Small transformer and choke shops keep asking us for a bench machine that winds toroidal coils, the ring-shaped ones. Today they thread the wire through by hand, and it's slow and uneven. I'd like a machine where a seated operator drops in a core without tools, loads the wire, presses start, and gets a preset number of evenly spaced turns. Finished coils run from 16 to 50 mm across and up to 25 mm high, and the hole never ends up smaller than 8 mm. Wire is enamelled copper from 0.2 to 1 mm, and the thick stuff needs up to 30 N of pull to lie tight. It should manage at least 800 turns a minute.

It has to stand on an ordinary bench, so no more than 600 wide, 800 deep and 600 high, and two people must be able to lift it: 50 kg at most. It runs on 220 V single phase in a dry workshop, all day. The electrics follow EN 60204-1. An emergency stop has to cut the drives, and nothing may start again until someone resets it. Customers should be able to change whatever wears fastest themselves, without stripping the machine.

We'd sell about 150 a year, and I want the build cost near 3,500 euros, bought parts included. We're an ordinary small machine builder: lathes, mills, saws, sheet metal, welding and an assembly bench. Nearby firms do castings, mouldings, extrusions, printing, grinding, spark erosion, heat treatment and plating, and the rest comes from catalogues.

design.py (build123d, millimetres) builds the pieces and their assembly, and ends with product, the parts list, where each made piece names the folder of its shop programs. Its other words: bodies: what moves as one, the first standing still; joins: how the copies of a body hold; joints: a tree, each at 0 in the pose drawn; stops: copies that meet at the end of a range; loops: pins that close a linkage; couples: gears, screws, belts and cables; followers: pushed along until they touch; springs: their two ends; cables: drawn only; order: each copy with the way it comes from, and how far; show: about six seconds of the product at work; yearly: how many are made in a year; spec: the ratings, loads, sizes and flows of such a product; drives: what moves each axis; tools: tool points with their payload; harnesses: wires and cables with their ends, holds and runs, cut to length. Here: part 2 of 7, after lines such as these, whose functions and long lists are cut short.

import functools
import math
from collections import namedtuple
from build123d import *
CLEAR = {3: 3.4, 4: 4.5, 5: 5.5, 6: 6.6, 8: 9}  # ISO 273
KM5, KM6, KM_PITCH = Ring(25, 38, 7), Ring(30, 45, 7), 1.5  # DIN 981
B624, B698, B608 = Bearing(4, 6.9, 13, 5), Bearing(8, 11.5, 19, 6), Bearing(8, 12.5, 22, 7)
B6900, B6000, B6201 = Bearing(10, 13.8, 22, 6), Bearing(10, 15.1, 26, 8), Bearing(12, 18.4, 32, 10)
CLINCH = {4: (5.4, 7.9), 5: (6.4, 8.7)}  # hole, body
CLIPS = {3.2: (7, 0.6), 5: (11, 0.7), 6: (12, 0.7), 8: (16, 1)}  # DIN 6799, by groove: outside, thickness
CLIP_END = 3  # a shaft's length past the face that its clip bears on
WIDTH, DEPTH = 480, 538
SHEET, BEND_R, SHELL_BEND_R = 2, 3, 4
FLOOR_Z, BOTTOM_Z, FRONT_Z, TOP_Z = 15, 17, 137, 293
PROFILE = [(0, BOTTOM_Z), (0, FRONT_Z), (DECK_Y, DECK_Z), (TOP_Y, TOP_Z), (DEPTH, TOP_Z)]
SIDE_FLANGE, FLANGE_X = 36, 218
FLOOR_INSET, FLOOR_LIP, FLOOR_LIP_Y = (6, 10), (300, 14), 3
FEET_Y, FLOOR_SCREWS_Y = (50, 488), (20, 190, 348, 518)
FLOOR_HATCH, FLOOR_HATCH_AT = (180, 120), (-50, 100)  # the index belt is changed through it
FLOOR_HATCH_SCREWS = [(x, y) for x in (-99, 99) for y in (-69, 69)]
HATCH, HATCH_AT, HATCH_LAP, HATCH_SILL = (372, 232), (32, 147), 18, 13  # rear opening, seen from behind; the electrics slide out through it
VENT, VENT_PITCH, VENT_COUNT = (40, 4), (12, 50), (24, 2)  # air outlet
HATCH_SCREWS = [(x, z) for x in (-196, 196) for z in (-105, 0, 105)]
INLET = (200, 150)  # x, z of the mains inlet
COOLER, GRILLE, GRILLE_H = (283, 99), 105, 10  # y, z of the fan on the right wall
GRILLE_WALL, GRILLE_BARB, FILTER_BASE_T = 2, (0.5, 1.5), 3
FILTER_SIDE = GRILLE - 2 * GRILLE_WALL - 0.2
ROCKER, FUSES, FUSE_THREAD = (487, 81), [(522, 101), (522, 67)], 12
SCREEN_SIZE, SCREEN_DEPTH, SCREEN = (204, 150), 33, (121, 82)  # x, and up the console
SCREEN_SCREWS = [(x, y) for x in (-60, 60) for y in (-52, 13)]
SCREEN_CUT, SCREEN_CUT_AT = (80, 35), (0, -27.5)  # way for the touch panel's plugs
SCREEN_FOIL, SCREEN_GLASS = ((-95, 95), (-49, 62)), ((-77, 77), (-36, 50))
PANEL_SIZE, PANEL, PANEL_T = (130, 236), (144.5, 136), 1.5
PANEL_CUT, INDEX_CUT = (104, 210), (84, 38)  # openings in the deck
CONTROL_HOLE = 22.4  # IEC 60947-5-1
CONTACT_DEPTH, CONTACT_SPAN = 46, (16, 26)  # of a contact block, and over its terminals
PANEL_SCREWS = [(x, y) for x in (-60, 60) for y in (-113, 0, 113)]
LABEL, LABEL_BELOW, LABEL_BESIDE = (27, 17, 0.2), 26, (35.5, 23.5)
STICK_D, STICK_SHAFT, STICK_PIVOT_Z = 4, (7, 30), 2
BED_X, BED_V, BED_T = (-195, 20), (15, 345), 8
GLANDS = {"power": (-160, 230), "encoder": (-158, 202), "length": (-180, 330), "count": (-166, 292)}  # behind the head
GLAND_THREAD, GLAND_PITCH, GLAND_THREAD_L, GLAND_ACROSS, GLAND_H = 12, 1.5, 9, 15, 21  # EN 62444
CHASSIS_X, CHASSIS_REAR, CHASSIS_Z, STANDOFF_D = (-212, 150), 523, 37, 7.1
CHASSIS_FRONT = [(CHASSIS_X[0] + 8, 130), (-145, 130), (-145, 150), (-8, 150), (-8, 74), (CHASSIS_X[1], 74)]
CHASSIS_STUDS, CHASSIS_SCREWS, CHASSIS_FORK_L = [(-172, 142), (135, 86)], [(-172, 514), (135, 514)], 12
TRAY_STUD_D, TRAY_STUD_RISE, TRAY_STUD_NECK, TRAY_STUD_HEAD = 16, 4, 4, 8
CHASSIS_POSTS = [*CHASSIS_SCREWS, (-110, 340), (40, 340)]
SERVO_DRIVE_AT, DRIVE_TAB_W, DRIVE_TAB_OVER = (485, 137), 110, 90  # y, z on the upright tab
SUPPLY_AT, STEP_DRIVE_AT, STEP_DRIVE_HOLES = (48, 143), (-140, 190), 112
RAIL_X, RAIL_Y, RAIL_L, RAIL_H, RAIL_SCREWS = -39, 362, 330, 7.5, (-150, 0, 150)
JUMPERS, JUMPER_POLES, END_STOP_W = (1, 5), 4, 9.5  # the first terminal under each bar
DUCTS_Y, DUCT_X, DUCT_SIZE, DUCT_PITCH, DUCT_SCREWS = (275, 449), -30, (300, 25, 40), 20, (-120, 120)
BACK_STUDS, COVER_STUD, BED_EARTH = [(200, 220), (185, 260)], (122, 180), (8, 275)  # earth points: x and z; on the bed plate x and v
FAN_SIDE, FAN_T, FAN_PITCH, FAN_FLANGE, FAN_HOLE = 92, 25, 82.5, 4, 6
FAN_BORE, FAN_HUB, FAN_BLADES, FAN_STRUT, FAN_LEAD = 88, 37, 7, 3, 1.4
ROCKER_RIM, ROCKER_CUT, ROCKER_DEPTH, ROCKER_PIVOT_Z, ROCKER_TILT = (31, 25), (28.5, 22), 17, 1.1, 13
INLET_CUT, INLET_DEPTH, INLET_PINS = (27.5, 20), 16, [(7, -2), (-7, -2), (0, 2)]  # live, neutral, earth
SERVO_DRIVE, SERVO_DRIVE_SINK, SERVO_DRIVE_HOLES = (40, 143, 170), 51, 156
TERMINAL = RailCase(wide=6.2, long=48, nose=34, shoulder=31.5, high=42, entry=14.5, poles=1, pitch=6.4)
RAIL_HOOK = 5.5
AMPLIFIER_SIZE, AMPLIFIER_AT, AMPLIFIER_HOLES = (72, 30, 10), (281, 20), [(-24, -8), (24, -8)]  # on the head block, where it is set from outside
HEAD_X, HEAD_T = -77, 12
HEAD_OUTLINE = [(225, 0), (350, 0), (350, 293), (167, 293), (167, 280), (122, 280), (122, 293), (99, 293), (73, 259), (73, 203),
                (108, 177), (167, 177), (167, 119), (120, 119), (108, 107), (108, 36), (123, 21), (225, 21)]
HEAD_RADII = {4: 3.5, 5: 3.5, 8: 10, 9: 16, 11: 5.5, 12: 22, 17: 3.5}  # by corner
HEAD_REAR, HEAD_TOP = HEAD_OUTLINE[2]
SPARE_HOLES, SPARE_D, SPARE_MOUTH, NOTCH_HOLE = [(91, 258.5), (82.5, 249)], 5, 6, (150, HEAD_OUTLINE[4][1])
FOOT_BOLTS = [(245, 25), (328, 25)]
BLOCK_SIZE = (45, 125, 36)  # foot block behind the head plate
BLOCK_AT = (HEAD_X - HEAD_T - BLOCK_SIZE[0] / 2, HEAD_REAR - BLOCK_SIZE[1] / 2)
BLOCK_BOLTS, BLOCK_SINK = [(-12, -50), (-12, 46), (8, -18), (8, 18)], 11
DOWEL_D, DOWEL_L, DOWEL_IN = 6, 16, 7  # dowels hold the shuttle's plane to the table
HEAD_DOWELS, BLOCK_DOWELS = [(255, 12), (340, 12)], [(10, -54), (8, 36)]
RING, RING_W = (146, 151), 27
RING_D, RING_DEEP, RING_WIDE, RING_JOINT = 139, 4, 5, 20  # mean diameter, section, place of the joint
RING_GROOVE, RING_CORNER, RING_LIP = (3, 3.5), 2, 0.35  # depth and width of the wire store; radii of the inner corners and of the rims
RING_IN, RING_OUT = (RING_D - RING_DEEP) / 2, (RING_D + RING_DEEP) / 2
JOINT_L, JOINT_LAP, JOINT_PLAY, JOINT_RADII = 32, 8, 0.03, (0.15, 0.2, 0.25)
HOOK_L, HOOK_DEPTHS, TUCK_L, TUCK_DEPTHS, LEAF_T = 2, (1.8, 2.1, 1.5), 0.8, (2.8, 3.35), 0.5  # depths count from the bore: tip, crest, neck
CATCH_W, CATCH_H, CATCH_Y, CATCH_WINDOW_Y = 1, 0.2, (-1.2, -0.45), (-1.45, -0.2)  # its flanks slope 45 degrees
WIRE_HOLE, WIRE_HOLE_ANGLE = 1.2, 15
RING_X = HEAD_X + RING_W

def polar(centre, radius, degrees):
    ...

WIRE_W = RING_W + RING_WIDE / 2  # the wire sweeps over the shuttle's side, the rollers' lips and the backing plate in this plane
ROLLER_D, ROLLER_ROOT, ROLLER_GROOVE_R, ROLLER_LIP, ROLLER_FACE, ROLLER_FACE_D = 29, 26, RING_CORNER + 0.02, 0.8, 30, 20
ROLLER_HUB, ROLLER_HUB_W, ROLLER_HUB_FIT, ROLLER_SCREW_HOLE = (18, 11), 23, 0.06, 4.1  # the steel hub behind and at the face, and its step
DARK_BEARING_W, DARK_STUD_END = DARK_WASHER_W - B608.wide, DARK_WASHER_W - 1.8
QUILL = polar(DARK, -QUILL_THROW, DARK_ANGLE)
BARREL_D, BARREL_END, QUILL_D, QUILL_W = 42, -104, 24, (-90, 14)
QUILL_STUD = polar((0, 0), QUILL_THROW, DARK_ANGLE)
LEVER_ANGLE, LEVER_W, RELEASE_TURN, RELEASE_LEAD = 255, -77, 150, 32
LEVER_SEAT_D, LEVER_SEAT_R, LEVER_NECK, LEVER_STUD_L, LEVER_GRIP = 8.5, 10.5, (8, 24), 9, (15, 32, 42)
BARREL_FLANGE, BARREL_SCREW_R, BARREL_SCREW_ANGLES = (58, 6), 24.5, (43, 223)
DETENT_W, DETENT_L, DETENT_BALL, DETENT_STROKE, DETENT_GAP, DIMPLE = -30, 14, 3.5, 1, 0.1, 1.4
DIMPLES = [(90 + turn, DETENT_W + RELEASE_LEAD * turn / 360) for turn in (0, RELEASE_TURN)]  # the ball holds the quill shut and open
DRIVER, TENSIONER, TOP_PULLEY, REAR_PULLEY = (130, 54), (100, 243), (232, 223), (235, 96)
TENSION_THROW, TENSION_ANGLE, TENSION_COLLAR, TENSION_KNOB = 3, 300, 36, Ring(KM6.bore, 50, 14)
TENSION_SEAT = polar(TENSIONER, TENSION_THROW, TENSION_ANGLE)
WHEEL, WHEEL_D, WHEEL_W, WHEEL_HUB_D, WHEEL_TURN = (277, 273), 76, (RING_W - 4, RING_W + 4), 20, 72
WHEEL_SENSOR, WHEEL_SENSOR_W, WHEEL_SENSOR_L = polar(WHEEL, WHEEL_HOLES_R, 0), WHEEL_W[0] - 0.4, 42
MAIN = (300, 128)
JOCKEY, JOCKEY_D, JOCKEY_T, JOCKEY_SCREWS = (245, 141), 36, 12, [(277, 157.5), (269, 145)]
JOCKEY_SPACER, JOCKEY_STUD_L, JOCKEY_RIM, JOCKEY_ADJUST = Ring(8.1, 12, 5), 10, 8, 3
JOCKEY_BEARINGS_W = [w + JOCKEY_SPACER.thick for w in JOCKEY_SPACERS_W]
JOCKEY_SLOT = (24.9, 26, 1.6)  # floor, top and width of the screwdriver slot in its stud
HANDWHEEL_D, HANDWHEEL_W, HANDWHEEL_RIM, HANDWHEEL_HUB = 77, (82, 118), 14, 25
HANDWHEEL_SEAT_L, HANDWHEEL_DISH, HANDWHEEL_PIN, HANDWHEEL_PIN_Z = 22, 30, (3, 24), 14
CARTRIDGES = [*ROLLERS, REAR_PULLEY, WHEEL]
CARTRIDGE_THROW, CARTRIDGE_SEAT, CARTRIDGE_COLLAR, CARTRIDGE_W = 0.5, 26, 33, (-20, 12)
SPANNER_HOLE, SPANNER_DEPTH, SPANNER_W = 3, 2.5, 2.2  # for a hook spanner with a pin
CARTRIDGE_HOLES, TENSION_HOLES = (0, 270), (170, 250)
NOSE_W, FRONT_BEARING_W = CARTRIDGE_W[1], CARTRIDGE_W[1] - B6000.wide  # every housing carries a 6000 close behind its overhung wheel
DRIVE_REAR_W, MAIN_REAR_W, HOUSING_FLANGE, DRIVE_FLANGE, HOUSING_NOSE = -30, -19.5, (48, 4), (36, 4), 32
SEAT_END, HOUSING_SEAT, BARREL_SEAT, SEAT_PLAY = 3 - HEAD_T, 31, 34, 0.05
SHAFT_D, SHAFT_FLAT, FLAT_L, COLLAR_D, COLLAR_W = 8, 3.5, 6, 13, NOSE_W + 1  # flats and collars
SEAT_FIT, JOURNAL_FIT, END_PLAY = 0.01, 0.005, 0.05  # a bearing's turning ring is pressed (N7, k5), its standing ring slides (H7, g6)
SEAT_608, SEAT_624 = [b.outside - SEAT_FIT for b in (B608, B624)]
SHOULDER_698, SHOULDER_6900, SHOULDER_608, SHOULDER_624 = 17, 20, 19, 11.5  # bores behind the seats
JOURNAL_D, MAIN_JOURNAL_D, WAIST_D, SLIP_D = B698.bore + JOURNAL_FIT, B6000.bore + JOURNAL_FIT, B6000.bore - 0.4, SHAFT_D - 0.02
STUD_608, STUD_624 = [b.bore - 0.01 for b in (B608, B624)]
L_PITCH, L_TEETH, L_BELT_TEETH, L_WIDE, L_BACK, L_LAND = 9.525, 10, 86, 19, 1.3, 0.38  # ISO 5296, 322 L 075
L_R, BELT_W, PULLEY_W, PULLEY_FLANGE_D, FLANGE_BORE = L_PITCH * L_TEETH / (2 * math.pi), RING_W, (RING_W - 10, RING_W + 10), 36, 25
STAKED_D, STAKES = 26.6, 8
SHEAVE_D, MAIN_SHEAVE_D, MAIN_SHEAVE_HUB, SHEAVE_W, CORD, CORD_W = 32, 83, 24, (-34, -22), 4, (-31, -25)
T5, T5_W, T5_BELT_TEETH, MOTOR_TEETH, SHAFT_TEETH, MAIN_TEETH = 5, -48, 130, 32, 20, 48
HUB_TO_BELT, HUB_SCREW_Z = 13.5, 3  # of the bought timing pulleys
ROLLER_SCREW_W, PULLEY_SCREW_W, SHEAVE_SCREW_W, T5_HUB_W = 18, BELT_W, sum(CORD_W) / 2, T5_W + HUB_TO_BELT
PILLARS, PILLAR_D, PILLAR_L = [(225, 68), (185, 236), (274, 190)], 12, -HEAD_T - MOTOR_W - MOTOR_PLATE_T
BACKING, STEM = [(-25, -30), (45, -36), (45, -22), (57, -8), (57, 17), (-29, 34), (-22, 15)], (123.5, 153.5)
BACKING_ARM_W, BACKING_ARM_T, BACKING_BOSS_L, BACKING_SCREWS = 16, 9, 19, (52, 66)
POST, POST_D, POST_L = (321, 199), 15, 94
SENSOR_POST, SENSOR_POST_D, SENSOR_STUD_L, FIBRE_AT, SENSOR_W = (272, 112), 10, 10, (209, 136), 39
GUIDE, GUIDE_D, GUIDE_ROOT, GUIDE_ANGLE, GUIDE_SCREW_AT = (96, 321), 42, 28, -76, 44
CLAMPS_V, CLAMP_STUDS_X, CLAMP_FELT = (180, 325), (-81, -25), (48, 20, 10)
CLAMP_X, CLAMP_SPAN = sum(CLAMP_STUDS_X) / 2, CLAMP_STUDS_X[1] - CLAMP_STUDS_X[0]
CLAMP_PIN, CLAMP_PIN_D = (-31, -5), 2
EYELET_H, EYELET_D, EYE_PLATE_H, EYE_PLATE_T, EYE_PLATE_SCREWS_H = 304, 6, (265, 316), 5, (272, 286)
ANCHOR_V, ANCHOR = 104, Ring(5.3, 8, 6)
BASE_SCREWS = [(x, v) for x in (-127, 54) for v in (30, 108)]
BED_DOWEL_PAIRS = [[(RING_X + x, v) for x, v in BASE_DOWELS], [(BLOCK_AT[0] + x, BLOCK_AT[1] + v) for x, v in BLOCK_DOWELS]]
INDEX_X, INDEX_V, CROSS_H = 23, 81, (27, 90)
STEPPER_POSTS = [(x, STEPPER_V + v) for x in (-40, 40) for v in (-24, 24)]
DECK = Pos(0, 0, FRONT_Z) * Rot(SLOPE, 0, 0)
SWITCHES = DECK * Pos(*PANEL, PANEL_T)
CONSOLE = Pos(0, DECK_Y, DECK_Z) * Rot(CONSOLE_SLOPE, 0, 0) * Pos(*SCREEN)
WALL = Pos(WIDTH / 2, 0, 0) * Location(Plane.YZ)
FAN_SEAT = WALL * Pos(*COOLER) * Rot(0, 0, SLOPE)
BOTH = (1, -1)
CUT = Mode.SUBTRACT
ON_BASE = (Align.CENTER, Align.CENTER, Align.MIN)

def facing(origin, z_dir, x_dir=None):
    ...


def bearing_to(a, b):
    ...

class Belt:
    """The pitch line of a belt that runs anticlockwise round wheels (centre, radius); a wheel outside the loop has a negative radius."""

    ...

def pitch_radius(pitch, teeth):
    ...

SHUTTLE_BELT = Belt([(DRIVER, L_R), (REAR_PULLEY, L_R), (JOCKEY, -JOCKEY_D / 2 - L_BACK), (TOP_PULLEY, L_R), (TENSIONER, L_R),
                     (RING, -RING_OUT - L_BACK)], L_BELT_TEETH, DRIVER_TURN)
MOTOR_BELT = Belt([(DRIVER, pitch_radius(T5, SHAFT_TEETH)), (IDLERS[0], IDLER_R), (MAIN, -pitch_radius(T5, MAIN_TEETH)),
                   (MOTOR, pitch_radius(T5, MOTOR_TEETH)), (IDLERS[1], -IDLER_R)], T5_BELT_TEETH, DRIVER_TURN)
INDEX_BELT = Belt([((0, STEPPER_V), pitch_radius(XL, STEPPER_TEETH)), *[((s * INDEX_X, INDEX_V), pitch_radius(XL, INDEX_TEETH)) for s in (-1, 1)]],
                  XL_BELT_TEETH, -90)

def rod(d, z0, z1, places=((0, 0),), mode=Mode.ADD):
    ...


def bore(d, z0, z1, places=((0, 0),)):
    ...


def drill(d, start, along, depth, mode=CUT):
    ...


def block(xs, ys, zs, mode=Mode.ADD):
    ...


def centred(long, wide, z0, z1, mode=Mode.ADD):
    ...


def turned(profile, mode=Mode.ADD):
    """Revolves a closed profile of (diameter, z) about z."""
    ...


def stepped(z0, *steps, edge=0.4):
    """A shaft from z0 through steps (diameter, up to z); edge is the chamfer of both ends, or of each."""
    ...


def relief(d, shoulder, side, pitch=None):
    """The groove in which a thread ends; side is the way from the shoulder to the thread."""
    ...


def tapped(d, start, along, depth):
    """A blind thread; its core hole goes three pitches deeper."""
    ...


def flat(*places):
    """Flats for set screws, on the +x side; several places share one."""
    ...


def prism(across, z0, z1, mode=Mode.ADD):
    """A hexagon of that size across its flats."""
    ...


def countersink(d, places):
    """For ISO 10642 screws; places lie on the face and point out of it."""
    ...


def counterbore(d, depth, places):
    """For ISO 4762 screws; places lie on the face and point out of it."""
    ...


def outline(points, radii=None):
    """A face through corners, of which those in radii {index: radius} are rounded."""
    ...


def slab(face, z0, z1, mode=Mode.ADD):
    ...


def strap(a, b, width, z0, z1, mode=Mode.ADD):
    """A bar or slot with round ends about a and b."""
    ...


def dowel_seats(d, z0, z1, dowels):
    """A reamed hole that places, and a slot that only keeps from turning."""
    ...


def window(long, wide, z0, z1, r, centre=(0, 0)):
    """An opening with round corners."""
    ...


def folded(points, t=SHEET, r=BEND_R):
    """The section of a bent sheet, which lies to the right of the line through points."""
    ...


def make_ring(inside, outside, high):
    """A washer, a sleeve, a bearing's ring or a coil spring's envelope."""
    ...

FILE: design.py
@functools.cache
def make_ring_nut(nut):
    """Slotted lock nut, DIN 981."""
    with BuildPart() as p:
        stepped(0, (nut.outside, nut.thick), edge=1)
        Hole(nut.bore / 2)
        with PolarLocations(nut.outside / 2, 4):
            Box(4, 5, 2 * nut.thick, mode=CUT)
    return p.part


@functools.cache
def make_thin_nut(d, across, high):
    with BuildPart() as p:
        prism(across, 0, high)
        Hole(d / 2)
    return p.part


@functools.cache
def make_timing_pulley(pitch, teeth, shaft):
    """T5 or XL, flanged, with a hub and a set screw along x."""
    top = pitch_radius(pitch, teeth) - (0.5 if pitch == T5 else 0.25)
    with BuildPart() as p:
        with BuildSketch(Plane.XY.offset(7.5)):
            Circle(top)
            with PolarLocations(top, teeth):
                Polygon((0.1, -1.75), (0.1, 1.75), (-1.7, 0.95), (-1.7, -0.95), align=None, mode=CUT)
        extrude(amount=12)
        for z in (6, 19.5):
            rod(round(2 * top + 5), z, z + 1.5)
        rod(shaft + 12, 0, 6)
        Hole(shaft / 2)
        drill(4, (0, 0, HUB_SCREW_Z), (1, 0, 0), 15)
        if shaft == 14:
            block((0, 9.3), (-2.5, 2.5), (0, 21), CUT)  # keyway, DIN 6885
    return p.part


def toothed_belt(belt, wide, back, land, teeth):
    """teeth: outlines about the pitch line, x along the belt and y inward."""
    with BuildPart() as p:
        with BuildSketch():
            add(Face(belt.line(back), [belt.line(-land)]))
            for tooth in teeth:
                with Locations(*belt.tooth_places()):
                    Polygon(*tooth, align=None)
        extrude(amount=wide / 2, both=True)
    return p.part


def make_shuttle_belt():
    return toothed_belt(SHUTTLE_BELT, L_WIDE, L_BACK, L_LAND, [[(-2.4, 0.1), (2.4, 0.1), (1.6, 2.28), (-1.6, 2.28)]])


def make_motor_belt():
    return toothed_belt(MOTOR_BELT, 10, 0.5, 0.5, [[(-1.35 * s, 0.3 * s), (1.35 * s, 0.3 * s), (0.88 * s, 1.7 * s), (-0.88 * s, 1.7 * s)] for s in (1, -1)])


def make_index_belt():
    return toothed_belt(INDEX_BELT, 9.5, 0.75, 0.25, [[(-1.35, 0.1), (1.35, 0.1), (0.68, 1.5), (-0.68, 1.5)]])


def make_round_belt(belt):
    path = belt.line()
    with BuildPart() as p:
        with BuildSketch(Plane(path @ 0, x_dir=(0, 0, 1), z_dir=path % 0)):
            Circle(CORD / 2)
        sweep(path=path)
    return p.part


# ---------------------------------------------------------------- cabinet
def deck_holes(z0, z1, base_screw, block_bolt, gland):
    """Holes that pass through both deck and bed plate."""
    bore(base_screw, z0, z1, [(RING_X + x, v) for x, v in BASE_SCREWS])
    bore(block_bolt, z0, z1, [(BLOCK_AT[0] + x, BLOCK_AT[1] + v) for x, v in BLOCK_BOLTS])
    bore(gland, z0, z1, GLANDS.values())
    window(*INDEX_CUT, z0, z1, 4, (RING_X, INDEX_V))


def make_shell():
    with BuildPart() as p:
        extrude(Plane.YZ * folded(PROFILE, r=SHELL_BEND_R), WIDTH / 2 - SHEET, both=True)
        with Locations(DECK):
            deck_holes(-3, 1, CLEAR[6], CLEAR[8], GLAND_THREAD + 0.5)
            for dowels in BED_DOWEL_PAIRS:
                bore(DOWEL_D + 1, -3, 1, dowels)
        with Locations(SWITCHES):
            window(*PANEL_CUT, -5, 0, 5)
            bore(CLINCH[4][0], -5, 0, PANEL_SCREWS)
        with Locations(CONSOLE):
            bore(CLEAR[4], -3, 1, SCREEN_SCREWS)
            window(*SCREEN_CUT, -3, 1, 5, SCREEN_CUT_AT)
    return p.part


def make_side(side):
    x = side * WIDTH / 2
    with BuildPart() as p:
        knee = BOTTOM_Z + SHEET + BEND_R + 1
        wall = outline([(0, knee), *PROFILE[1:], (DEPTH, knee)], {1: SHELL_BEND_R + SHEET, 2: SHELL_BEND_R, 3: SHELL_BEND_R + SHEET})
        extrude(Plane.YZ.offset(x) * wall, SHEET, dir=(-side, 0, 0))
        flange = folded([(x, knee), (x, BOTTOM_Z), (x - side * SIDE_FLANGE, BOTTOM_Z)][::side])
        extrude(Plane.XZ.offset(-SHEET) * flange, DEPTH - 2 * SHEET, dir=(0, 1, 0))
        bore(CLINCH[5][0], BOTTOM_Z, knee, [(side * FLANGE_X, y) for y in FEET_Y])
        bore(CLINCH[4][0], BOTTOM_Z, knee, [(side * FLANGE_X, y) for y in FLOOR_SCREWS_Y])
        if side > 0:
            with Locations(FAN_SEAT):
                bore(FAN_BORE, -3, 1)
                bore(FAN_HOLE, -3, 1, FAN_SCREWS)
            with Locations(WALL):
                bore(FUSE_THREAD + 0.2, -3, 1, FUSES)
            with Locations(ROCKER_SEAT):
                Box(*ROCKER_CUT, 6, mode=CUT)
    return p.part


def make_back():
    with BuildPart() as p:
        block((SHEET - WIDTH / 2, WIDTH / 2 - SHEET), (BOTTOM_Z, TOP_Z - SHEET), (-SHEET, 0))
        with BuildSketch():
            with Locations(HATCH_AT):
                RectangleRounded(*HATCH, 4)
            with Locations((-INLET[0], INLET[1])):
                Rectangle(*INLET_CUT)  # IEC 60320 C14
        extrude(amount=-SHEET, mode=CUT)
        with Locations(HATCH_AT):
            bore(CLINCH[4][0], -SHEET, 0, HATCH_SCREWS)
        bore(CLEAR[4], -SHEET, 0, [(-x, z) for x, z in BACK_STUDS])
    return p.part


def make_rear_cover():
    with BuildPart() as p:
        with BuildSketch():
            RectangleRounded(HATCH[0] + 2 * HATCH_LAP, HATCH[1] + 2 * HATCH_SILL, 5)
            with GridLocations(*VENT_PITCH, *VENT_COUNT):
                SlotOverall(*VENT, rotation=90, mode=CUT)
            with Locations(*HATCH_SCREWS, (-COVER_STUD[0] - HATCH_AT[0], COVER_STUD[1] - HATCH_AT[1])):
                Circle(CLEAR[4] / 2, mode=CUT)
        extrude(amount=SHEET)
    return p.part


def make_floor():
    (x, y), (long, high), front, rear = FLOOR_INSET, FLOOR_LIP, FLOOR_LIP_Y, DEPTH - FLOOR_LIP_Y
    with BuildPart() as p:
        block((x - WIDTH / 2, WIDTH / 2 - x), (y, DEPTH - y), (0, SHEET))
        extrude(Plane.YZ * folded([(rear, high), (rear, 0), (front, 0), (front, high)], r=SHEET), long / 2, both=True)
        bore(CLEAR[5], 0, SHEET, FEET)
        bore(CLEAR[4], 0, SHEET, FLOOR_SCREWS + CHASSIS_STUDS)
        bore(STANDOFF_D, 0, SHEET, CHASSIS_POSTS)
        window(*FLOOR_HATCH, 0, SHEET, 8, FLOOR_HATCH_AT)
        bore(CLINCH[4][0], 0, SHEET, FLOOR_COVER_HOLES)
    return p.part


def make_floor_cover():
    with BuildPart() as p:
        with BuildSketch():
            RectangleRounded(*[side + 2 * HATCH_LAP for side in FLOOR_HATCH], 5)
        extrude(amount=SHEET)
        bore(CLEAR[4], 0, SHEET, FLOOR_HATCH_SCREWS)
    return p.part


def make_bed_plate():
    with BuildPart() as p:
        block(BED_X, BED_V, (0, BED_T))
        fillet(p.edges().filter_by(Axis.Z), 8)
        deck_holes(0, BED_T, 6, 8, GLAND_THREAD)
        for dowels in BED_DOWEL_PAIRS:
            dowel_seats(DOWEL_D, 0, BED_T, dowels)
        bore(5, 0, BED_T, [(RING_X + x, v) for x, v in STEPPER_POSTS])
        bore(4, 0, BED_T, [BED_EARTH])
    return p.part


def make_switch_plate():
    with BuildPart() as p:
        with BuildSketch():
            RectangleRounded(*PANEL_SIZE, 1)
        extrude(amount=-PANEL_T)
        bore(CONTROL_HOLE, -PANEL_T, 0, CONTROLS)
        bore(CLEAR[4], -PANEL_T, 0, PANEL_SCREWS)
    return p.part


def make_mounting_plate():
    (left, right), y, z, half = CHASSIS_X, SERVO_DRIVE_AT[0], SERVO_DRIVE_AT[1] - CHASSIS_Z - SHEET, CLEAR[4] / 2
    mouth = [(half, 0), (half, -CHASSIS_FORK_L / 2), (half + 5, -CHASSIS_FORK_L)]
    with BuildPart() as p:
        slab(outline([*CHASSIS_FRONT, (right, CHASSIS_REAR), (left + 8, CHASSIS_REAR)], dict.fromkeys(range(7), 4)), -SHEET, 0)
        tab = folded([(left + 10, -SHEET), (left, -SHEET), (left, z + DRIVE_TAB_OVER)])
        extrude(Plane.XZ.offset(-CHASSIS_REAR) * tab, DRIVE_TAB_W, dir=(0, -1, 0))
        for stud in CHASSIS_STUDS:
            slab(Pos(*stud) * outline(mouth + [(-a, b) for a, b in mouth[::-1]]), -SHEET, 0, CUT)
        bore(CLEAR[4], -SHEET, 0, CHASSIS_SCREWS + CHASSIS_STUDS)
        bore(CLEAR[3], -SHEET, 0, SUPPLY_SCREWS)
        bore(CLINCH[4][0], -SHEET, 0, CHASSIS_NUTS)
        for up in (-1, 1):
            drill(CLINCH[4][0], (left, y, z + up * SERVO_DRIVE_HOLES / 2), (1, 0, 0), SHEET)
    return p.part


@functools.cache
def make_tray_stud():
    """Its cone lifts the loaded tray's sagging fork to the neck, and its head is coned below."""
    seat, flare = CHASSIS_Z - BOTTOM_Z, (TRAY_STUD_HEAD - TRAY_STUD_NECK) / 2
    brim = seat + SHEET + flare
    with BuildPart() as p:
        turned([(0, 0), (TRAY_STUD_D - 1, 0), (TRAY_STUD_D, 0.5), (TRAY_STUD_D, seat - TRAY_STUD_RISE), (TRAY_STUD_NECK + 3, seat), (TRAY_STUD_NECK, seat),
                (TRAY_STUD_NECK, seat + SHEET), (TRAY_STUD_HEAD, brim), (TRAY_STUD_HEAD, brim + 0.5), (TRAY_STUD_HEAD - 1, brim + 1), (0, brim + 1)])
        tapped(4, (0, 0, 0), (0, 0, 1), 8)
    return p.part


# ---------------------------------------------------------------- controls and electrics
def make_screen_housing():
    with BuildPart() as p:
        with BuildSketch(Plane.XY.offset(SCREEN_DEPTH - 7)):
            RectangleRounded(*SCREEN_SIZE, 4)
        extrude(amount=7)
        fillet(p.edges().group_by(Axis.Z)[-1], 1.5)
        block((-95, 95), (-68, 68), (0, SCREEN_DEPTH - 7))
        block(*SCREEN_FOIL, (SCREEN_DEPTH - 1, SCREEN_DEPTH), CUT)
        bore(4, 0, 8, SCREEN_SCREWS)
    return p.part


def make_screen_mask():
    with BuildPart() as p:
        block(*SCREEN_FOIL, (0, 1))
        block(*SCREEN_GLASS, (0, 1), CUT)
    return p.part


def make_screen_glass():
    with BuildPart() as p:
        block(*SCREEN_GLASS, (0, 0.8))
    return p.part


@functools.cache
def make_button_body():
    with BuildPart() as p:
        stepped(-16, (22, 0), (29, 7))
    return p.part


@functools.cache
def make_button_bezel():
    with BuildPart() as p:
        turned([(23.4, 7), (29.5, 7), (29.5, 13.5), (27.5, 14.8), (23.4, 14.8)])
    return p.part


@functools.cache
def make_button_cap():
    with BuildPart() as p:
        stepped(10, (23.2, 14.5), edge=0.6)
    return p.part


def contact_terminals(contacts):
    across, along = CONTACT_SPAN
    return [(s * across / 2, along * (k / (contacts - 1) - 0.5)) for k in range(contacts) for s in BOTH]


@functools.cache
def make_contact_block(contacts):
    """The fixing collar of a 22 mm control with its contacts, each with two terminals."""
    with BuildPart() as p:
        rod(29, -18, 0)
        block((-15, 15), (-19, 19), (-CONTACT_DEPTH, -16))
        bore(22, -15, 0)
        bore(6, -CONTACT_DEPTH, 3 - CONTACT_DEPTH, contact_terminals(contacts))
    return p.part


@functools.cache
def make_label():
    with BuildPart() as p:
        Box(*LABEL, align=ON_BASE)
    return p.part


def make_stop_body():
    with BuildPart() as p:
        turned([(0, -16), (22, -16), (22, 0), (28, 0), (28, 5), (26.5, 6), (24.5, 14), (0, 14)])
        with PolarLocations(14, 48):
            Box(0.8, 0.8, 6, align=ON_BASE, mode=CUT)
        with Locations((0, 0, 6)), PolarLocations(14, 8):
            Box(4.4, 2.5, 10, align=ON_BASE, mode=CUT)
        bore(18.2, 4.5, 14)
    return p.part


def make_stop_head():
    with BuildPart() as p:
        with BuildSketch(Plane.XZ):
            with BuildLine():
                Polyline((0, 28), (0, 9.5), (9, 9.5), (9, 19.5), (20, 19.5), (20, 24))
                RadiusArc((20, 24), (0, 28), -52)
            make_face()
        revolve()
        fillet(p.edges().filter_by(GeomType.CIRCLE).filter_by(lambda e: abs(e.radius - 20) < 0.01), 1.5)
    return p.part


def make_stick_body():
    with BuildPart() as p:
        turned([(0, -16), (22, -16), (22, 0), (28, 0), (28, 2.5), (26, 4), (17, 4), (16, 7), (11, 7), (9, 2), (0, 2)])
        with Locations((0, 0, STICK_PIVOT_Z)):
            Sphere(5.05, mode=CUT)
    return p.part


def make_stick_pivot():
    with BuildPart() as p:
        Sphere(5)
        turned([(0, 0), (8, 0), (5.5, STICK_SHAFT[0] + 3), (0, STICK_SHAFT[0] + 3)])
        bore(STICK_D, *STICK_SHAFT)
    return p.part


def make_stick_knob():
    with BuildPart() as p:
        revolve(Plane.XZ * outline([(0, 17), (5.5, 17), (7, 29), (7, 36.5), (0, 37.5)], {1: 1, 2: 60, 3: 1}))
        bore(STICK_D, *STICK_SHAFT)
    return p.part


def make_filter_base():
    barb, barb_z = GRILLE_BARB
    with BuildPart() as p:
        for z, size in ((0, FILTER_SIDE - 2 * barb), (barb_z, FILTER_SIDE)):
            with BuildSketch(Plane.XY.offset(z)):
                RectangleRounded(size, size, 3)
                Circle(FAN_BORE / 2, mode=CUT)
                with PolarLocations(0, 3, angular_range=180):
                    Rectangle(FAN_BORE + 2, 2)
            extrude(amount=FILTER_BASE_T - z)
        bore(FAN_HOLE, 0, FILTER_BASE_T, FAN_SCREWS)
    return p.part


def make_filter_mat():
    zs = (FILTER_BASE_T, GRILLE_H - GRILLE_WALL)
    with BuildPart() as p:
        centred(FILTER_SIDE, FILTER_SIDE, *zs)
        with GridLocations(FILTER_SIDE, FILTER_SIDE, 2, 2):
            centred(30, 30, *zs, CUT)  # room for the screw heads
    return p.part


def make_fan_grille():
    """Snaps over the filter's base and holds the mat."""
    inside, (barb, barb_z) = GRILLE / 2 - GRILLE_WALL, GRILLE_BARB
    with BuildPart() as p:
        with BuildSketch():
            RectangleRounded(GRILLE, GRILLE, 4)
        extrude(amount=GRILLE_H)
        chamfer(p.edges().group_by(Axis.Z)[-1], 0.6)
        window(2 * inside, 2 * inside, 0, GRILLE_H - GRILLE_WALL, 2)
        with BuildSketch():
            for r in range(46, 20, -6):
                Circle(r)
                Circle(r - 4, mode=CUT)
            with PolarLocations(0, 2, 45, 180):
                Rectangle(GRILLE, 2.5, mode=CUT)
        extrude(amount=GRILLE_H, mode=CUT)
        for s in BOTH:
            extrude(Plane.XZ * outline([(s * inside, 0), (s * inside, barb_z), (s * (inside - barb), barb_z)]), 10, both=True)
    return p.part


@functools.cache
def make_fuse_holder():
    with BuildPart() as p:
        turned([(0, -32), (9, -32), (9, -12), (FUSE_THREAD, -12), (FUSE_THREAD, 0), (16, 0), (16, 4), (14.5, 4), (11.5, 11), (0, 11)])
        block((-0.6, 0.6), (-4, 4), (9.5, 11), CUT)
        for s in BOTH:
            block((-1.4, 1.4), (s * 2.7, s * 3.3), (-38, -32))  # solder tags
    return p.part


@functools.cache
def make_gland(cable):
    """Passes the deck and screws into the bed plate; its seal is drawn shut on the cable."""
    with BuildPart() as p:
        stepped(-GLAND_THREAD_L, (GLAND_THREAD, 5), (GLAND_ACROSS - 0.6, GLAND_H), edge=(0.8, 2.5))
        prism(GLAND_ACROSS, 0, 4)
        prism(GLAND_ACROSS, 6, 13.5)
        Hole(cable / 2)
    return p.part


@functools.cache
def make_tie_mount():
    """The cable lies along x."""
    with BuildPart() as p:
        block((-9.5, 9.5), (-9.5, 9.5), (0, 1.5))
        block((-4, 4), (-4, 4), (0, 4.5))
        block((-2.2, 2.2), (-4, 4), (1.5, 3.2), CUT)
    return p.part


def make_rail():
    """Top-hat rail, EN 60715."""
    half = [(13.5, 0), (13.5, 6.5), (17.5, 6.5), (17.5, RAIL_H), (12.5, RAIL_H), (12.5, 1)]
    with BuildPart() as p:
        extrude(Plane.YZ * outline(half + [(-y, z) for y, z in half[::-1]]), RAIL_L / 2, both=True)
        bore(CLEAR[4], 0, 1, [(x, 0) for x in RAIL_SCREWS])
    return p.part


@functools.cache
def make_duct():
    long, wide, high = DUCT_SIZE
    with BuildPart() as p:
        Box(*DUCT_SIZE, align=ON_BASE)
        block((-long / 2, long / 2), (1.5 - wide / 2, wide / 2 - 1.5), (1.5, high), CUT)
        with Locations((0, 0, 8)), GridLocations(DUCT_PITCH, 0, long // DUCT_PITCH - 1, 1):
            Box(10, wide, high, align=ON_BASE, mode=CUT)
        bore(CLEAR[4], 0, 1.5, [(x, 0) for x in DUCT_SCREWS])
        for s in BOTH:
            block((-long / 2, long / 2), (s * wide / 2, s * (wide / 2 - 0.6)), (high - 3.2, high - 1.5), CUT)
    return p.part


@functools.cache
def make_duct_lid():
    y = DUCT_SIZE[1] / 2
    half = [(y, 0), (y, -1.5), (y - 0.5, -1.5), (y, -3), (y + 1.2, -3), (y + 1.2, 1.2)]
    with BuildPart() as p:
        extrude(Plane.YZ * outline(half + [(-a, z) for a, z in half[::-1]]), DUCT_SIZE[0] / 2, both=True)
    return p.part


def make_step_drive():
    with BuildPart() as p:
        block((-60, 60), (-38, 38), (0, 3))
        block((-50, 50), (-38, 38), (3, 34))
        block((-44, 44), (38, 54), (12, 20))
        bore(CLEAR[4], 0, 3, [(s * STEP_DRIVE_HOLES / 2, 0) for s in (-1, 1)])
    return p.part


def rail_clip(wide):
    centred(wide, 35.2, -1.2, 0, CUT)
    centred(wide, 33.6, -RAIL_HOOK, 0, CUT)


def make_amplifier():
    """Lies on its side; its keys and display are at +y."""
    long, high, wide = AMPLIFIER_SIZE
    with BuildPart() as p:
        centred(long, high, 0, wide)
        chamfer(p.edges().filter_by(Axis.Z).group_by(Axis.Y)[-1], 3)
        bore(3.2, 0, wide, AMPLIFIER_HOLES)
    return p.part


@functools.cache
def make_end_stop():
    with BuildPart() as p:
        extrude(Plane.YZ * outline([(-24, -RAIL_HOOK), (24, -RAIL_HOOK), (24, 14), (14, 28), (-14, 28), (-24, 14)]), END_STOP_W / 2, both=True)
        rail_clip(END_STOP_W)
    return p.part


@functools.cache
def make_jumper():
    pins = [(k * TERMINAL.pitch, 0) for k in range(JUMPER_POLES)]
    with BuildPart() as p:
        block((-2.4, pins[-1][0] + 2.4), (-2, 2), (0, 5))
        rod(2, -14, 0, pins)
    return p.part

# ---------------------------------------------------------------- winding head
def make_head_plate():
    t = -HEAD_T
    with BuildPart() as p:
        slab(outline(HEAD_OUTLINE, HEAD_RADII), t, 0)
        bore(CARTRIDGE_SEAT, t, 0, [*[polar(c, CARTRIDGE_THROW, 180) for c in CARTRIDGES], TOP_PULLEY])
        bore(HOUSING_SEAT, t, 0, [DRIVER, MAIN, TENSION_SEAT])
        bore(BARREL_SEAT, t, 0, [QUILL])
        with BuildSketch():
            for a in BARREL_SCREW_ANGLES:
                SlotArc(Edge.make_three_point_arc(*[polar(QUILL, BARREL_SCREW_R, a + b) for b in (-48, -22, 4)]), CLEAR[4])
        extrude(amount=t, mode=CUT)
        bore(CLEAR[8], t, 0, [*FOOT_BOLTS, POST])
        bore(6, t, 0, [*JOCKEY_SCREWS, polar(GUIDE, GUIDE_SCREW_AT, GUIDE_ANGLE)])
        with Locations(*SPARE_HOLES):
            CounterSinkHole(SPARE_D / 2, SPARE_MOUTH / 2, HEAD_T, 90)
        bore(5, t, 0, [SENSOR_POST, WHEEL_SENSOR])
        bore(4, t, 0, [polar(STEM, s, 0) for s in BACKING_SCREWS])
        dowel_seats(DOWEL_D, t, t + DOWEL_IN + 1, HEAD_DOWELS)
        countersink(5, [Pos(*q) for q in PILLARS])
        for v in CLAMPS_V:
            tapped(3, (v, HEAD_TOP, CLAMP_STUDS_X[0] - HEAD_X), (0, -1, 0), 10)
            drill(CLAMP_PIN_D, (v + CLAMP_PIN[1], HEAD_TOP, CLAMP_X + CLAMP_PIN[0] - HEAD_X), (0, -1, 0), 9)
        tapped(5, (ANCHOR_V, HEAD_TOP, t / 2), (0, -1, 0), 7.5)
        tapped(5, (*NOTCH_HOLE, t / 2), (0, -1, 0), 10)
        for h in EYE_PLATE_SCREWS_H:
            tapped(4, (HEAD_REAR, h, t / 2), (-1, 0, 0), 9)
    return p.part


def make_foot_block():
    wide, _, high = BLOCK_SIZE
    with BuildPart() as p:
        Box(*BLOCK_SIZE, align=ON_BASE)
        counterbore(8, BLOCK_SINK, [(*q, high) for q in BLOCK_BOLTS])
        for v, h in FOOT_BOLTS:
            tapped(8, (wide / 2, v - BLOCK_AT[1], h), (-1, 0, 0), 21)
        for v, h in HEAD_DOWELS:
            drill(DOWEL_D, (wide / 2, v - BLOCK_AT[1], h), (-1, 0, 0), DOWEL_L - DOWEL_IN + 1)
        bore(DOWEL_D, 0, DOWEL_IN + 1, BLOCK_DOWELS)
        for v, h in AMPLIFIER_HOLES:
            tapped(3, (-wide / 2, AMPLIFIER_AT[0] + v - BLOCK_AT[1], AMPLIFIER_AT[1] + h), (1, 0, 0), 8)
    return p.part


def spanner_holes(collar, angles):
    """In an eccentric's collar, so that it can be set with its wheel in place."""
    for a in angles:
        drill(SPANNER_HOLE, (*polar((0, 0), collar / 2, a), SPANNER_W), (*polar((0, 0), -1, a), 0), SPANNER_DEPTH)


def bearing_seats(rear, bearing, shoulder, axis=((0, 0),)):
    """For a 6000 in the nose and a smaller bearing at the rear; each takes the thrust one way."""
    bore(shoulder, rear, NOSE_W, axis)
    bore(bearing.outside, rear, rear + bearing.wide + END_PLAY, axis)
    bore(B6000.outside, FRONT_BEARING_W, NOSE_W, axis)


@functools.cache
def make_cartridge():
    """An eccentric bearing housing, locked from behind by a KM5 nut."""
    rear, front = CARTRIDGE_W
    with BuildPart() as p:
        stepped(rear, (KM5.bore, SEAT_END), (CARTRIDGE_SEAT - SEAT_PLAY, 0), (CARTRIDGE_COLLAR, front), edge=(1, 0.4))
        relief(KM5.bore, SEAT_END, -1, KM_PITCH)
        bearing_seats(rear, B698, SHOULDER_698, [(CARTRIDGE_THROW, 0)])
        spanner_holes(CARTRIDGE_COLLAR, CARTRIDGE_HOLES)
    return p.part


def make_tension_eccentric():
    rear, front = CARTRIDGE_W
    with BuildPart() as p:
        stepped(rear, (TENSION_KNOB.bore, SEAT_END), (HOUSING_SEAT - SEAT_PLAY, 0), (TENSION_COLLAR, front), edge=(1, 0.4))
        relief(TENSION_KNOB.bore, SEAT_END, -1, KM_PITCH)
        bearing_seats(rear, B698, SHOULDER_698, [(-TENSION_THROW, 0)])
        spanner_holes(TENSION_COLLAR, TENSION_HOLES)
    return p.part


def make_tension_knob():
    with BuildPart() as p:
        stepped(0, (TENSION_KNOB.outside, TENSION_KNOB.thick), edge=1.5)
        Hole(TENSION_KNOB.bore / 2)
    return p.part


def make_pulley_housing():
    """For the top pulley; locked from behind by a KM5 nut."""
    with BuildPart() as p:
        stepped(CARTRIDGE_W[0], (KM5.bore, SEAT_END), (CARTRIDGE_SEAT - SEAT_PLAY, 0), HOUSING_FLANGE, (HOUSING_NOSE, NOSE_W), edge=(1, 0.4))
        relief(KM5.bore, SEAT_END, -1, KM_PITCH)
        bearing_seats(CARTRIDGE_W[0], B698, SHOULDER_698)
    return p.part


def shaft_housing(rear, flange):
    """Locked from behind by a KM6 nut."""
    with BuildPart() as p:
        stepped(rear, (KM6.bore, SEAT_END), (HOUSING_SEAT - SEAT_PLAY, 0), flange, (HOUSING_NOSE, NOSE_W), edge=(1, 0.4))
        relief(KM6.bore, SEAT_END, -1, KM_PITCH)
        bearing_seats(rear, B6900, SHOULDER_6900)
    return p.part


def make_drive_housing():
    return shaft_housing(DRIVE_REAR_W, DRIVE_FLANGE)


def make_handwheel_housing():
    return shaft_housing(MAIN_REAR_W, HOUSING_FLANGE)


def make_jockey_bracket():
    """About the jockey roller's axis; its slot sets the belt's tension."""
    upper, lower = [(v - JOCKEY[0], h - JOCKEY[1]) for v, h in JOCKEY_SCREWS]
    ends = [polar(a, JOCKEY_ADJUST, bearing_to(b, a)) for a, b in ((lower, upper), (upper, lower))]
    with BuildPart() as p:
        slab(Face(Belt([(q, JOCKEY_RIM) for q in ((0, 0), *ends)]).line()), 0, JOCKEY_T)
        strap(*ends, CLEAR[6], 0, JOCKEY_T, CUT)
        Hole(3)
    return p.part


def make_jockey_stud():
    floor, top, wide = JOCKEY_SLOT
    with BuildPart() as p:
        stepped(-JOCKEY_STUD_L, (6, 0.3), (STUD_608, top - 2), (12, top), edge=(0.7, 0.4))
        relief(6, 0.3, -1)
        block((-6, 6), (-wide / 2, wide / 2), (floor, top), CUT)
    return p.part


def make_jockey_roller():
    """The belt's back runs on it."""
    (back, face), (rear, front) = PULLEY_W, JOCKEY_BEARINGS_W
    with BuildPart() as p:
        stepped(back, (JOCKEY_D, face))
        bore(SHOULDER_608, back, face)
        bore(SEAT_608, back, rear + B608.wide)
        bore(SEAT_608, front, face)
    return p.part


def clip_groove(d, groove, below):
    """For a DIN 6799 clip under a bearing's face."""
    wide = CLIPS[groove][1] + 0.05
    turned([(groove, below - wide), (d + 1, below - wide), (d + 1, below), (groove, below)], CUT)


@functools.cache
def make_spindle(rear, front, *flats):
    with BuildPart() as p:
        stepped(rear, (SLIP_D, CARTRIDGE_W[0]), (JOURNAL_D, CARTRIDGE_W[0] + B698.wide), (WAIST_D, FRONT_BEARING_W), (MAIN_JOURNAL_D, NOSE_W),
                (COLLAR_D, COLLAR_W), (SLIP_D, front))
        clip_groove(SHAFT_D, 6, CARTRIDGE_W[0])
        for w in flats:
            flat(w)
    return p.part


def make_roller_spindle():
    return make_spindle(SHEAVE_W[0], ROLLER_FACE, ROLLER_SCREW_W, SHEAVE_SCREW_W)


def make_pulley_spindle():
    return make_spindle(CARTRIDGE_W[0] - CLIP_END, PULLEY_W[1], PULLEY_SCREW_W)


def make_wheel_spindle():
    return make_spindle(CARTRIDGE_W[0] - CLIP_END, WHEEL_W[1] - 1, ROLLER_SCREW_W)


def make_drive_shaft():
    with BuildPart() as p:
        stepped(T5_W - 7, (SLIP_D, T5_HUB_W), (MAIN_JOURNAL_D, DRIVE_REAR_W + B6900.wide), (WAIST_D, FRONT_BEARING_W), (MAIN_JOURNAL_D, NOSE_W),
                (COLLAR_D, COLLAR_W), (SLIP_D, PULLEY_W[1]))
        clip_groove(10, 8, DRIVE_REAR_W)
        flat(PULLEY_SCREW_W)
        flat(T5_HUB_W - HUB_SCREW_Z - 0.5)
    return p.part


def make_handwheel_shaft():
    tip = HANDWHEEL_W[0] + HANDWHEEL_SEAT_L
    with BuildPart() as p:
        stepped(T5_W - 7, (SLIP_D, SHEAVE_W[1]), (MAIN_JOURNAL_D, MAIN_REAR_W + B6900.wide), (WAIST_D, FRONT_BEARING_W), (MAIN_JOURNAL_D, NOSE_W),
                (12, HANDWHEEL_W[0]), (SLIP_D, tip))
        clip_groove(10, 8, MAIN_REAR_W)
        flat(T5_HUB_W - HUB_SCREW_Z)
        flat(CORD_W[1] - 0.5)
        drill(HANDWHEEL_PIN[0], (-SHAFT_D / 2, 0, HANDWHEEL_W[0] + HANDWHEEL_PIN_Z), (1, 0, 0), SHAFT_D)
    return p.part


def make_handwheel():
    length, rim, hub = HANDWHEEL_W[1] - HANDWHEEL_W[0], HANDWHEEL_RIM / 2, HANDWHEEL_HUB / 2
    with BuildPart() as p:
        with BuildSketch(Plane.XZ):
            add(outline([(0, 0), (hub - 0.5, 0), (hub, 0.5), (hub, length - 2 * rim), (HANDWHEEL_D / 2 - rim, length - 2 * rim),
                         (HANDWHEEL_D / 2 - rim, HANDWHEEL_DISH), (0, HANDWHEEL_DISH)], {3: 4}))
            with Locations((HANDWHEEL_D / 2 - rim, length - rim)):
                Circle(rim)
        revolve()
        bore(SHAFT_D, 0, HANDWHEEL_SEAT_L + 2)
        drill(HANDWHEEL_PIN[0], (-hub, 0, HANDWHEEL_PIN_Z), (1, 0, 0), HANDWHEEL_HUB)
    return p.part


@functools.cache
def make_shuttle_roller():
    """Its groove has the shuttle's section, so that both round corners bear; its coned face lets the wire ride over."""
    root, lip, half = ROLLER_ROOT / 2, ROLLER_ROOT + 2 * ROLLER_LIP, RING_WIDE / 2 - RING_CORNER + ROLLER_GROOVE_R
    groove = [(root, RING_W - half), (ROLLER_D, RING_W - half), (ROLLER_D, RING_W + half), (root, RING_W + half)]
    with BuildPart() as p:
        turned([(0, COLLAR_W), (ROLLER_D - 1, COLLAR_W), (ROLLER_D, COLLAR_W + 0.5), (ROLLER_D, RING_W), (lip, RING_W), (lip, WIRE_W),
                (ROLLER_FACE_D, ROLLER_FACE), (0, ROLLER_FACE)])
        revolve(Plane.XZ * outline(groove, {0: ROLLER_GROOVE_R, 3: ROLLER_GROOVE_R}), mode=CUT)
        bore(ROLLER_HUB[0], COLLAR_W, ROLLER_HUB_W)
        bore(ROLLER_HUB[1], COLLAR_W, ROLLER_FACE)
        drill(ROLLER_SCREW_HOLE, (0, 0, ROLLER_SCREW_W), (1, 0, 0), ROLLER_D)
    return p.part


@functools.cache
def make_roller_hub():
    """Pressed into the acetal roller; the set screw is threaded in it, and its tail pins the roller."""
    with BuildPart() as p:
        stepped(COLLAR_W, (ROLLER_HUB[0] + ROLLER_HUB_FIT, ROLLER_HUB_W), (ROLLER_HUB[1] + ROLLER_HUB_FIT, ROLLER_FACE), edge=0.3)
        bore(SHAFT_D, COLLAR_W, ROLLER_FACE)
        drill(4, (0, 0, ROLLER_SCREW_W), (1, 0, 0), ROLLER_D)
    return p.part


@functools.cache
def make_belt_pulley(staked=True):
    """The rims of its two seats are peened over the flanges."""
    (w0, w1), top, seat = PULLEY_W, L_R - L_LAND, FLANGE_BORE - 0.1
    rim = [(18, 0.5), (STAKED_D, 0.3), (STAKED_D, 0)] if staked else [(seat, 0.5)]
    with BuildPart() as p:
        with BuildSketch(Plane.XY.offset(w0)):
            Circle(top)
            with PolarLocations(top, L_TEETH):
                Polygon((0, -2.6), (0, 2.6), (-2.2, 1.8), (-2.2, -1.8), align=None, mode=CUT)  # ISO 5294, section L
        extrude(amount=w1 - w0)
        for w, out in ((w0, -1), (w1, 1)):
            turned([(d, w + out * (1 + z)) for d, z in [(0, -1), (0, 0.5), *rim, (seat, 0), (seat, -1)]])
            if staked:
                with PolarLocations(STAKED_D / 2 + 0.7, STAKES):
                    bore(2.6, *sorted((w + out, w + 2 * out)))  # marks of the staking punch
        rod(16, COLLAR_W, w0)
        Hole(SHAFT_D / 2)
        drill(3, (0, 0, PULLEY_SCREW_W), (1, 0, 0), 15)
    return p.part


def make_pulley_flange():
    return make_ring(FLANGE_BORE, PULLEY_FLANGE_D, 1)


def sheave_cuts(d, grooves, screw):
    with Locations(*[(0, 0, w) for w in grooves]):
        Torus(d / 2 + 0.1, CORD / 2 + 0.1, mode=CUT)
    bore(SHAFT_D, *SHEAVE_W)
    drill(3, (0, 0, screw), (1, 0, 0), d)


@functools.cache
def make_sheave():
    with BuildPart() as p:
        stepped(SHEAVE_W[0], (SHEAVE_D, SHEAVE_W[1]), edge=0.2)
        sheave_cuts(SHEAVE_D, CORD_W, SHEAVE_SCREW_W)
    return p.part


def make_main_sheave():
    with BuildPart() as p:
        stepped(SHEAVE_W[0], (MAIN_SHEAVE_D, SHEAVE_SCREW_W), (MAIN_SHEAVE_HUB, SHEAVE_W[1]), edge=0.2)
        sheave_cuts(MAIN_SHEAVE_D, CORD_W[:1], CORD_W[1])
    return p.part


def shuttle_section():
    """The rims, over which the wire pays out, are fully rounded."""
    half, (deep, wide) = RING_WIDE / 2, RING_GROOVE
    with BuildSketch(Plane.YZ) as s:
        add(outline([(RING_IN, -half), (RING_OUT, -half), (RING_OUT, half), (RING_IN, half)], {0: RING_CORNER, 3: RING_CORNER}))
        with Locations((RING_OUT, 0)):
            SlotOverall(2 * deep, wide, mode=CUT)
        fillet(s.vertices().group_by(Axis.X)[-1], RING_LIP)
    return s.sketch


def joint_corners(play=0):
    """x, y and radius of the joint piece's corners, with play all round: the scarf that opens, at y = 0, then its mirror image, which is brazed."""
    (tip, crest, neck), (under, over), (small, middle, large) = HOOK_DEPTHS, TUCK_DEPTHS, JOINT_RADII
    leaf = [(-1, 0, 0), (LEAF_T, 0, small), (LEAF_T + 0.1, JOINT_LAP / 2, 40), (LEAF_T, JOINT_LAP, large)]
    hook = [(tip, JOINT_LAP, large), (crest, JOINT_LAP - HOOK_L, small), (neck, JOINT_LAP - HOOK_L, middle)]
    tuck = [(under, 0, large), (over, 0, large), (over, TUCK_L, small), (RING_DEEP + 3, TUCK_L, 0)]
    scarfs = leaf + hook + tuck
    scarfs += [(deep, JOINT_L - back, r) for deep, back, r in scarfs[::-1]]
    points, corners = [polar((0, 0), RING_IN + deep, -math.degrees(2 * back / RING_D)) for deep, back, _ in scarfs], []
    for a, b, c, (_, _, r) in zip(points[-1:] + points, points, points[1:] + points, scarfs):
        bend = (bearing_to(b, c) - bearing_to(a, b) + 180) % 360 - 180
        corners.append((*polar(b, play / math.cos(math.radians(bend / 2)), bearing_to(a, b) + bend / 2 + 90), r and r - math.copysign(play, bend)))
    return corners


def joint_outline(play=0):
    corners = joint_corners(play)
    return outline([(x, y) for x, y, _ in corners], {k: r for k, (_, _, r) in enumerate(corners) if r})


def make_shuttle():
    """A true circle when it is free: the hook holds it shut, not its spring."""
    section, gap = shuttle_section(), joint_outline(JOINT_PLAY)
    with BuildPart() as p:
        revolve(section)
        slab(gap, -RING_WIDE, RING_WIDE, CUT)
        block((RING_IN, RING_OUT), CATCH_WINDOW_Y, (-CATCH_W / 2, CATCH_W / 2), CUT)
        bore(WIRE_HOLE, 0, RING_WIDE, [polar((0, 0), RING_OUT - RING_GROOVE[0] / 2, WIRE_HOLE_ANGLE)])  # anchors the wire
    return p.part


def make_shuttle_tongue():
    """The joint piece. A thumb's push of about 10 N to either side lifts its catch out of the shuttle's window."""
    section, room = shuttle_section(), joint_outline()
    flank = [(RING_IN + LEAF_T + up, CATCH_W / 2 - up) for up in (-CATCH_H, CATCH_H)]
    with BuildPart() as p:
        revolve(section)
        slab(room, -RING_WIDE, RING_WIDE, Mode.INTERSECT)
        extrude(Plane.XZ.offset(-CATCH_Y[1]) * outline(flank + [(x, -z) for x, z in flank[::-1]]), CATCH_Y[1] - CATCH_Y[0], dir=(0, -1, 0))
    return p.part


def make_release_barrel():
    r, rise, (flange_d, flange_t) = BARREL_D / 2, RELEASE_LEAD * RELEASE_TURN / 360, BARREL_FLANGE
    ends = [(LEVER_ANGLE - RELEASE_TURN, LEVER_W - rise), (LEVER_ANGLE, LEVER_W)]
    path = Pos(0, 0, ends[0][1]) * Rot(0, 0, ends[0][0]) * Edge.make_helix(RELEASE_LEAD, rise, 16)
    with BuildPart() as p:
        stepped(BARREL_END, (BARREL_D, -HEAD_T - flange_t), (flange_d, -HEAD_T), (BARREL_SEAT - SEAT_PLAY, 0))
        bore(QUILL_D, BARREL_END, 0)
        with BuildSketch(Plane(path @ 0, x_dir=(*polar((0, 0), 1, ends[0][0]), 0), z_dir=path % 0)):
            Rectangle(14, LEVER_NECK[0] + 0.2)
        sweep(path=path, is_frenet=True, mode=CUT)
        for a, w in ends:
            drill(LEVER_NECK[0] + 0.1, (0, 0, w), (*polar((0, 0), 1, a), 0), r + 1)
        bore(4, -HEAD_T - flange_t, -HEAD_T, [polar((0, 0), BARREL_SCREW_R, a) for a in BARREL_SCREW_ANGLES])
        drill(6, (0, 0, DETENT_W), (0, 1, 0), r + 1)
    return p.part


def make_quill():
    inward = (*polar((0, 0), -1, LEVER_ANGLE), 0)
    with BuildPart() as p:
        stepped(QUILL_W[0], (QUILL_D - SEAT_PLAY, QUILL_W[1]), edge=(0.6, 0))
        rod(12, QUILL_W[1], DARK_BEARING_W, [QUILL_STUD])
        rod(SLIP_D, QUILL_W[1], DARK_STUD_END, [QUILL_STUD])
        tapped(4, (*QUILL_STUD, DARK_STUD_END), (0, 0, -1), 11)
        drill(LEVER_SEAT_D, (*polar((0, 0), QUILL_D / 2, LEVER_ANGLE), LEVER_W), inward, QUILL_D / 2 - LEVER_SEAT_R)
        tapped(6, (*polar((0, 0), LEVER_SEAT_R, LEVER_ANGLE), LEVER_W), inward, LEVER_SEAT_R)
        with Locations(*[facing((*polar((0, 0), QUILL_D / 2 - DIMPLE, a), w), (*polar((0, 0), 1, a), 0)) for a, w in DIMPLES]):
            Cone(0, 2, 2, align=ON_BASE, mode=CUT)
    return p.part


def make_release_lever():
    tip, (neck, neck_l), (grip, start, top) = -LEVER_STUD_L, LEVER_NECK, LEVER_GRIP
    with BuildPart() as p:
        turned([(0, tip), (4.6, tip), (6, tip + 0.7), (6, 0), (neck, 0), (neck, neck_l), (grip, start), (grip, top), (0, top)])
        relief(6, 0, -1)
        fillet(p.edges().filter_by(GeomType.CIRCLE).sort_by(Axis.Z)[-1], 4)
    return p.part
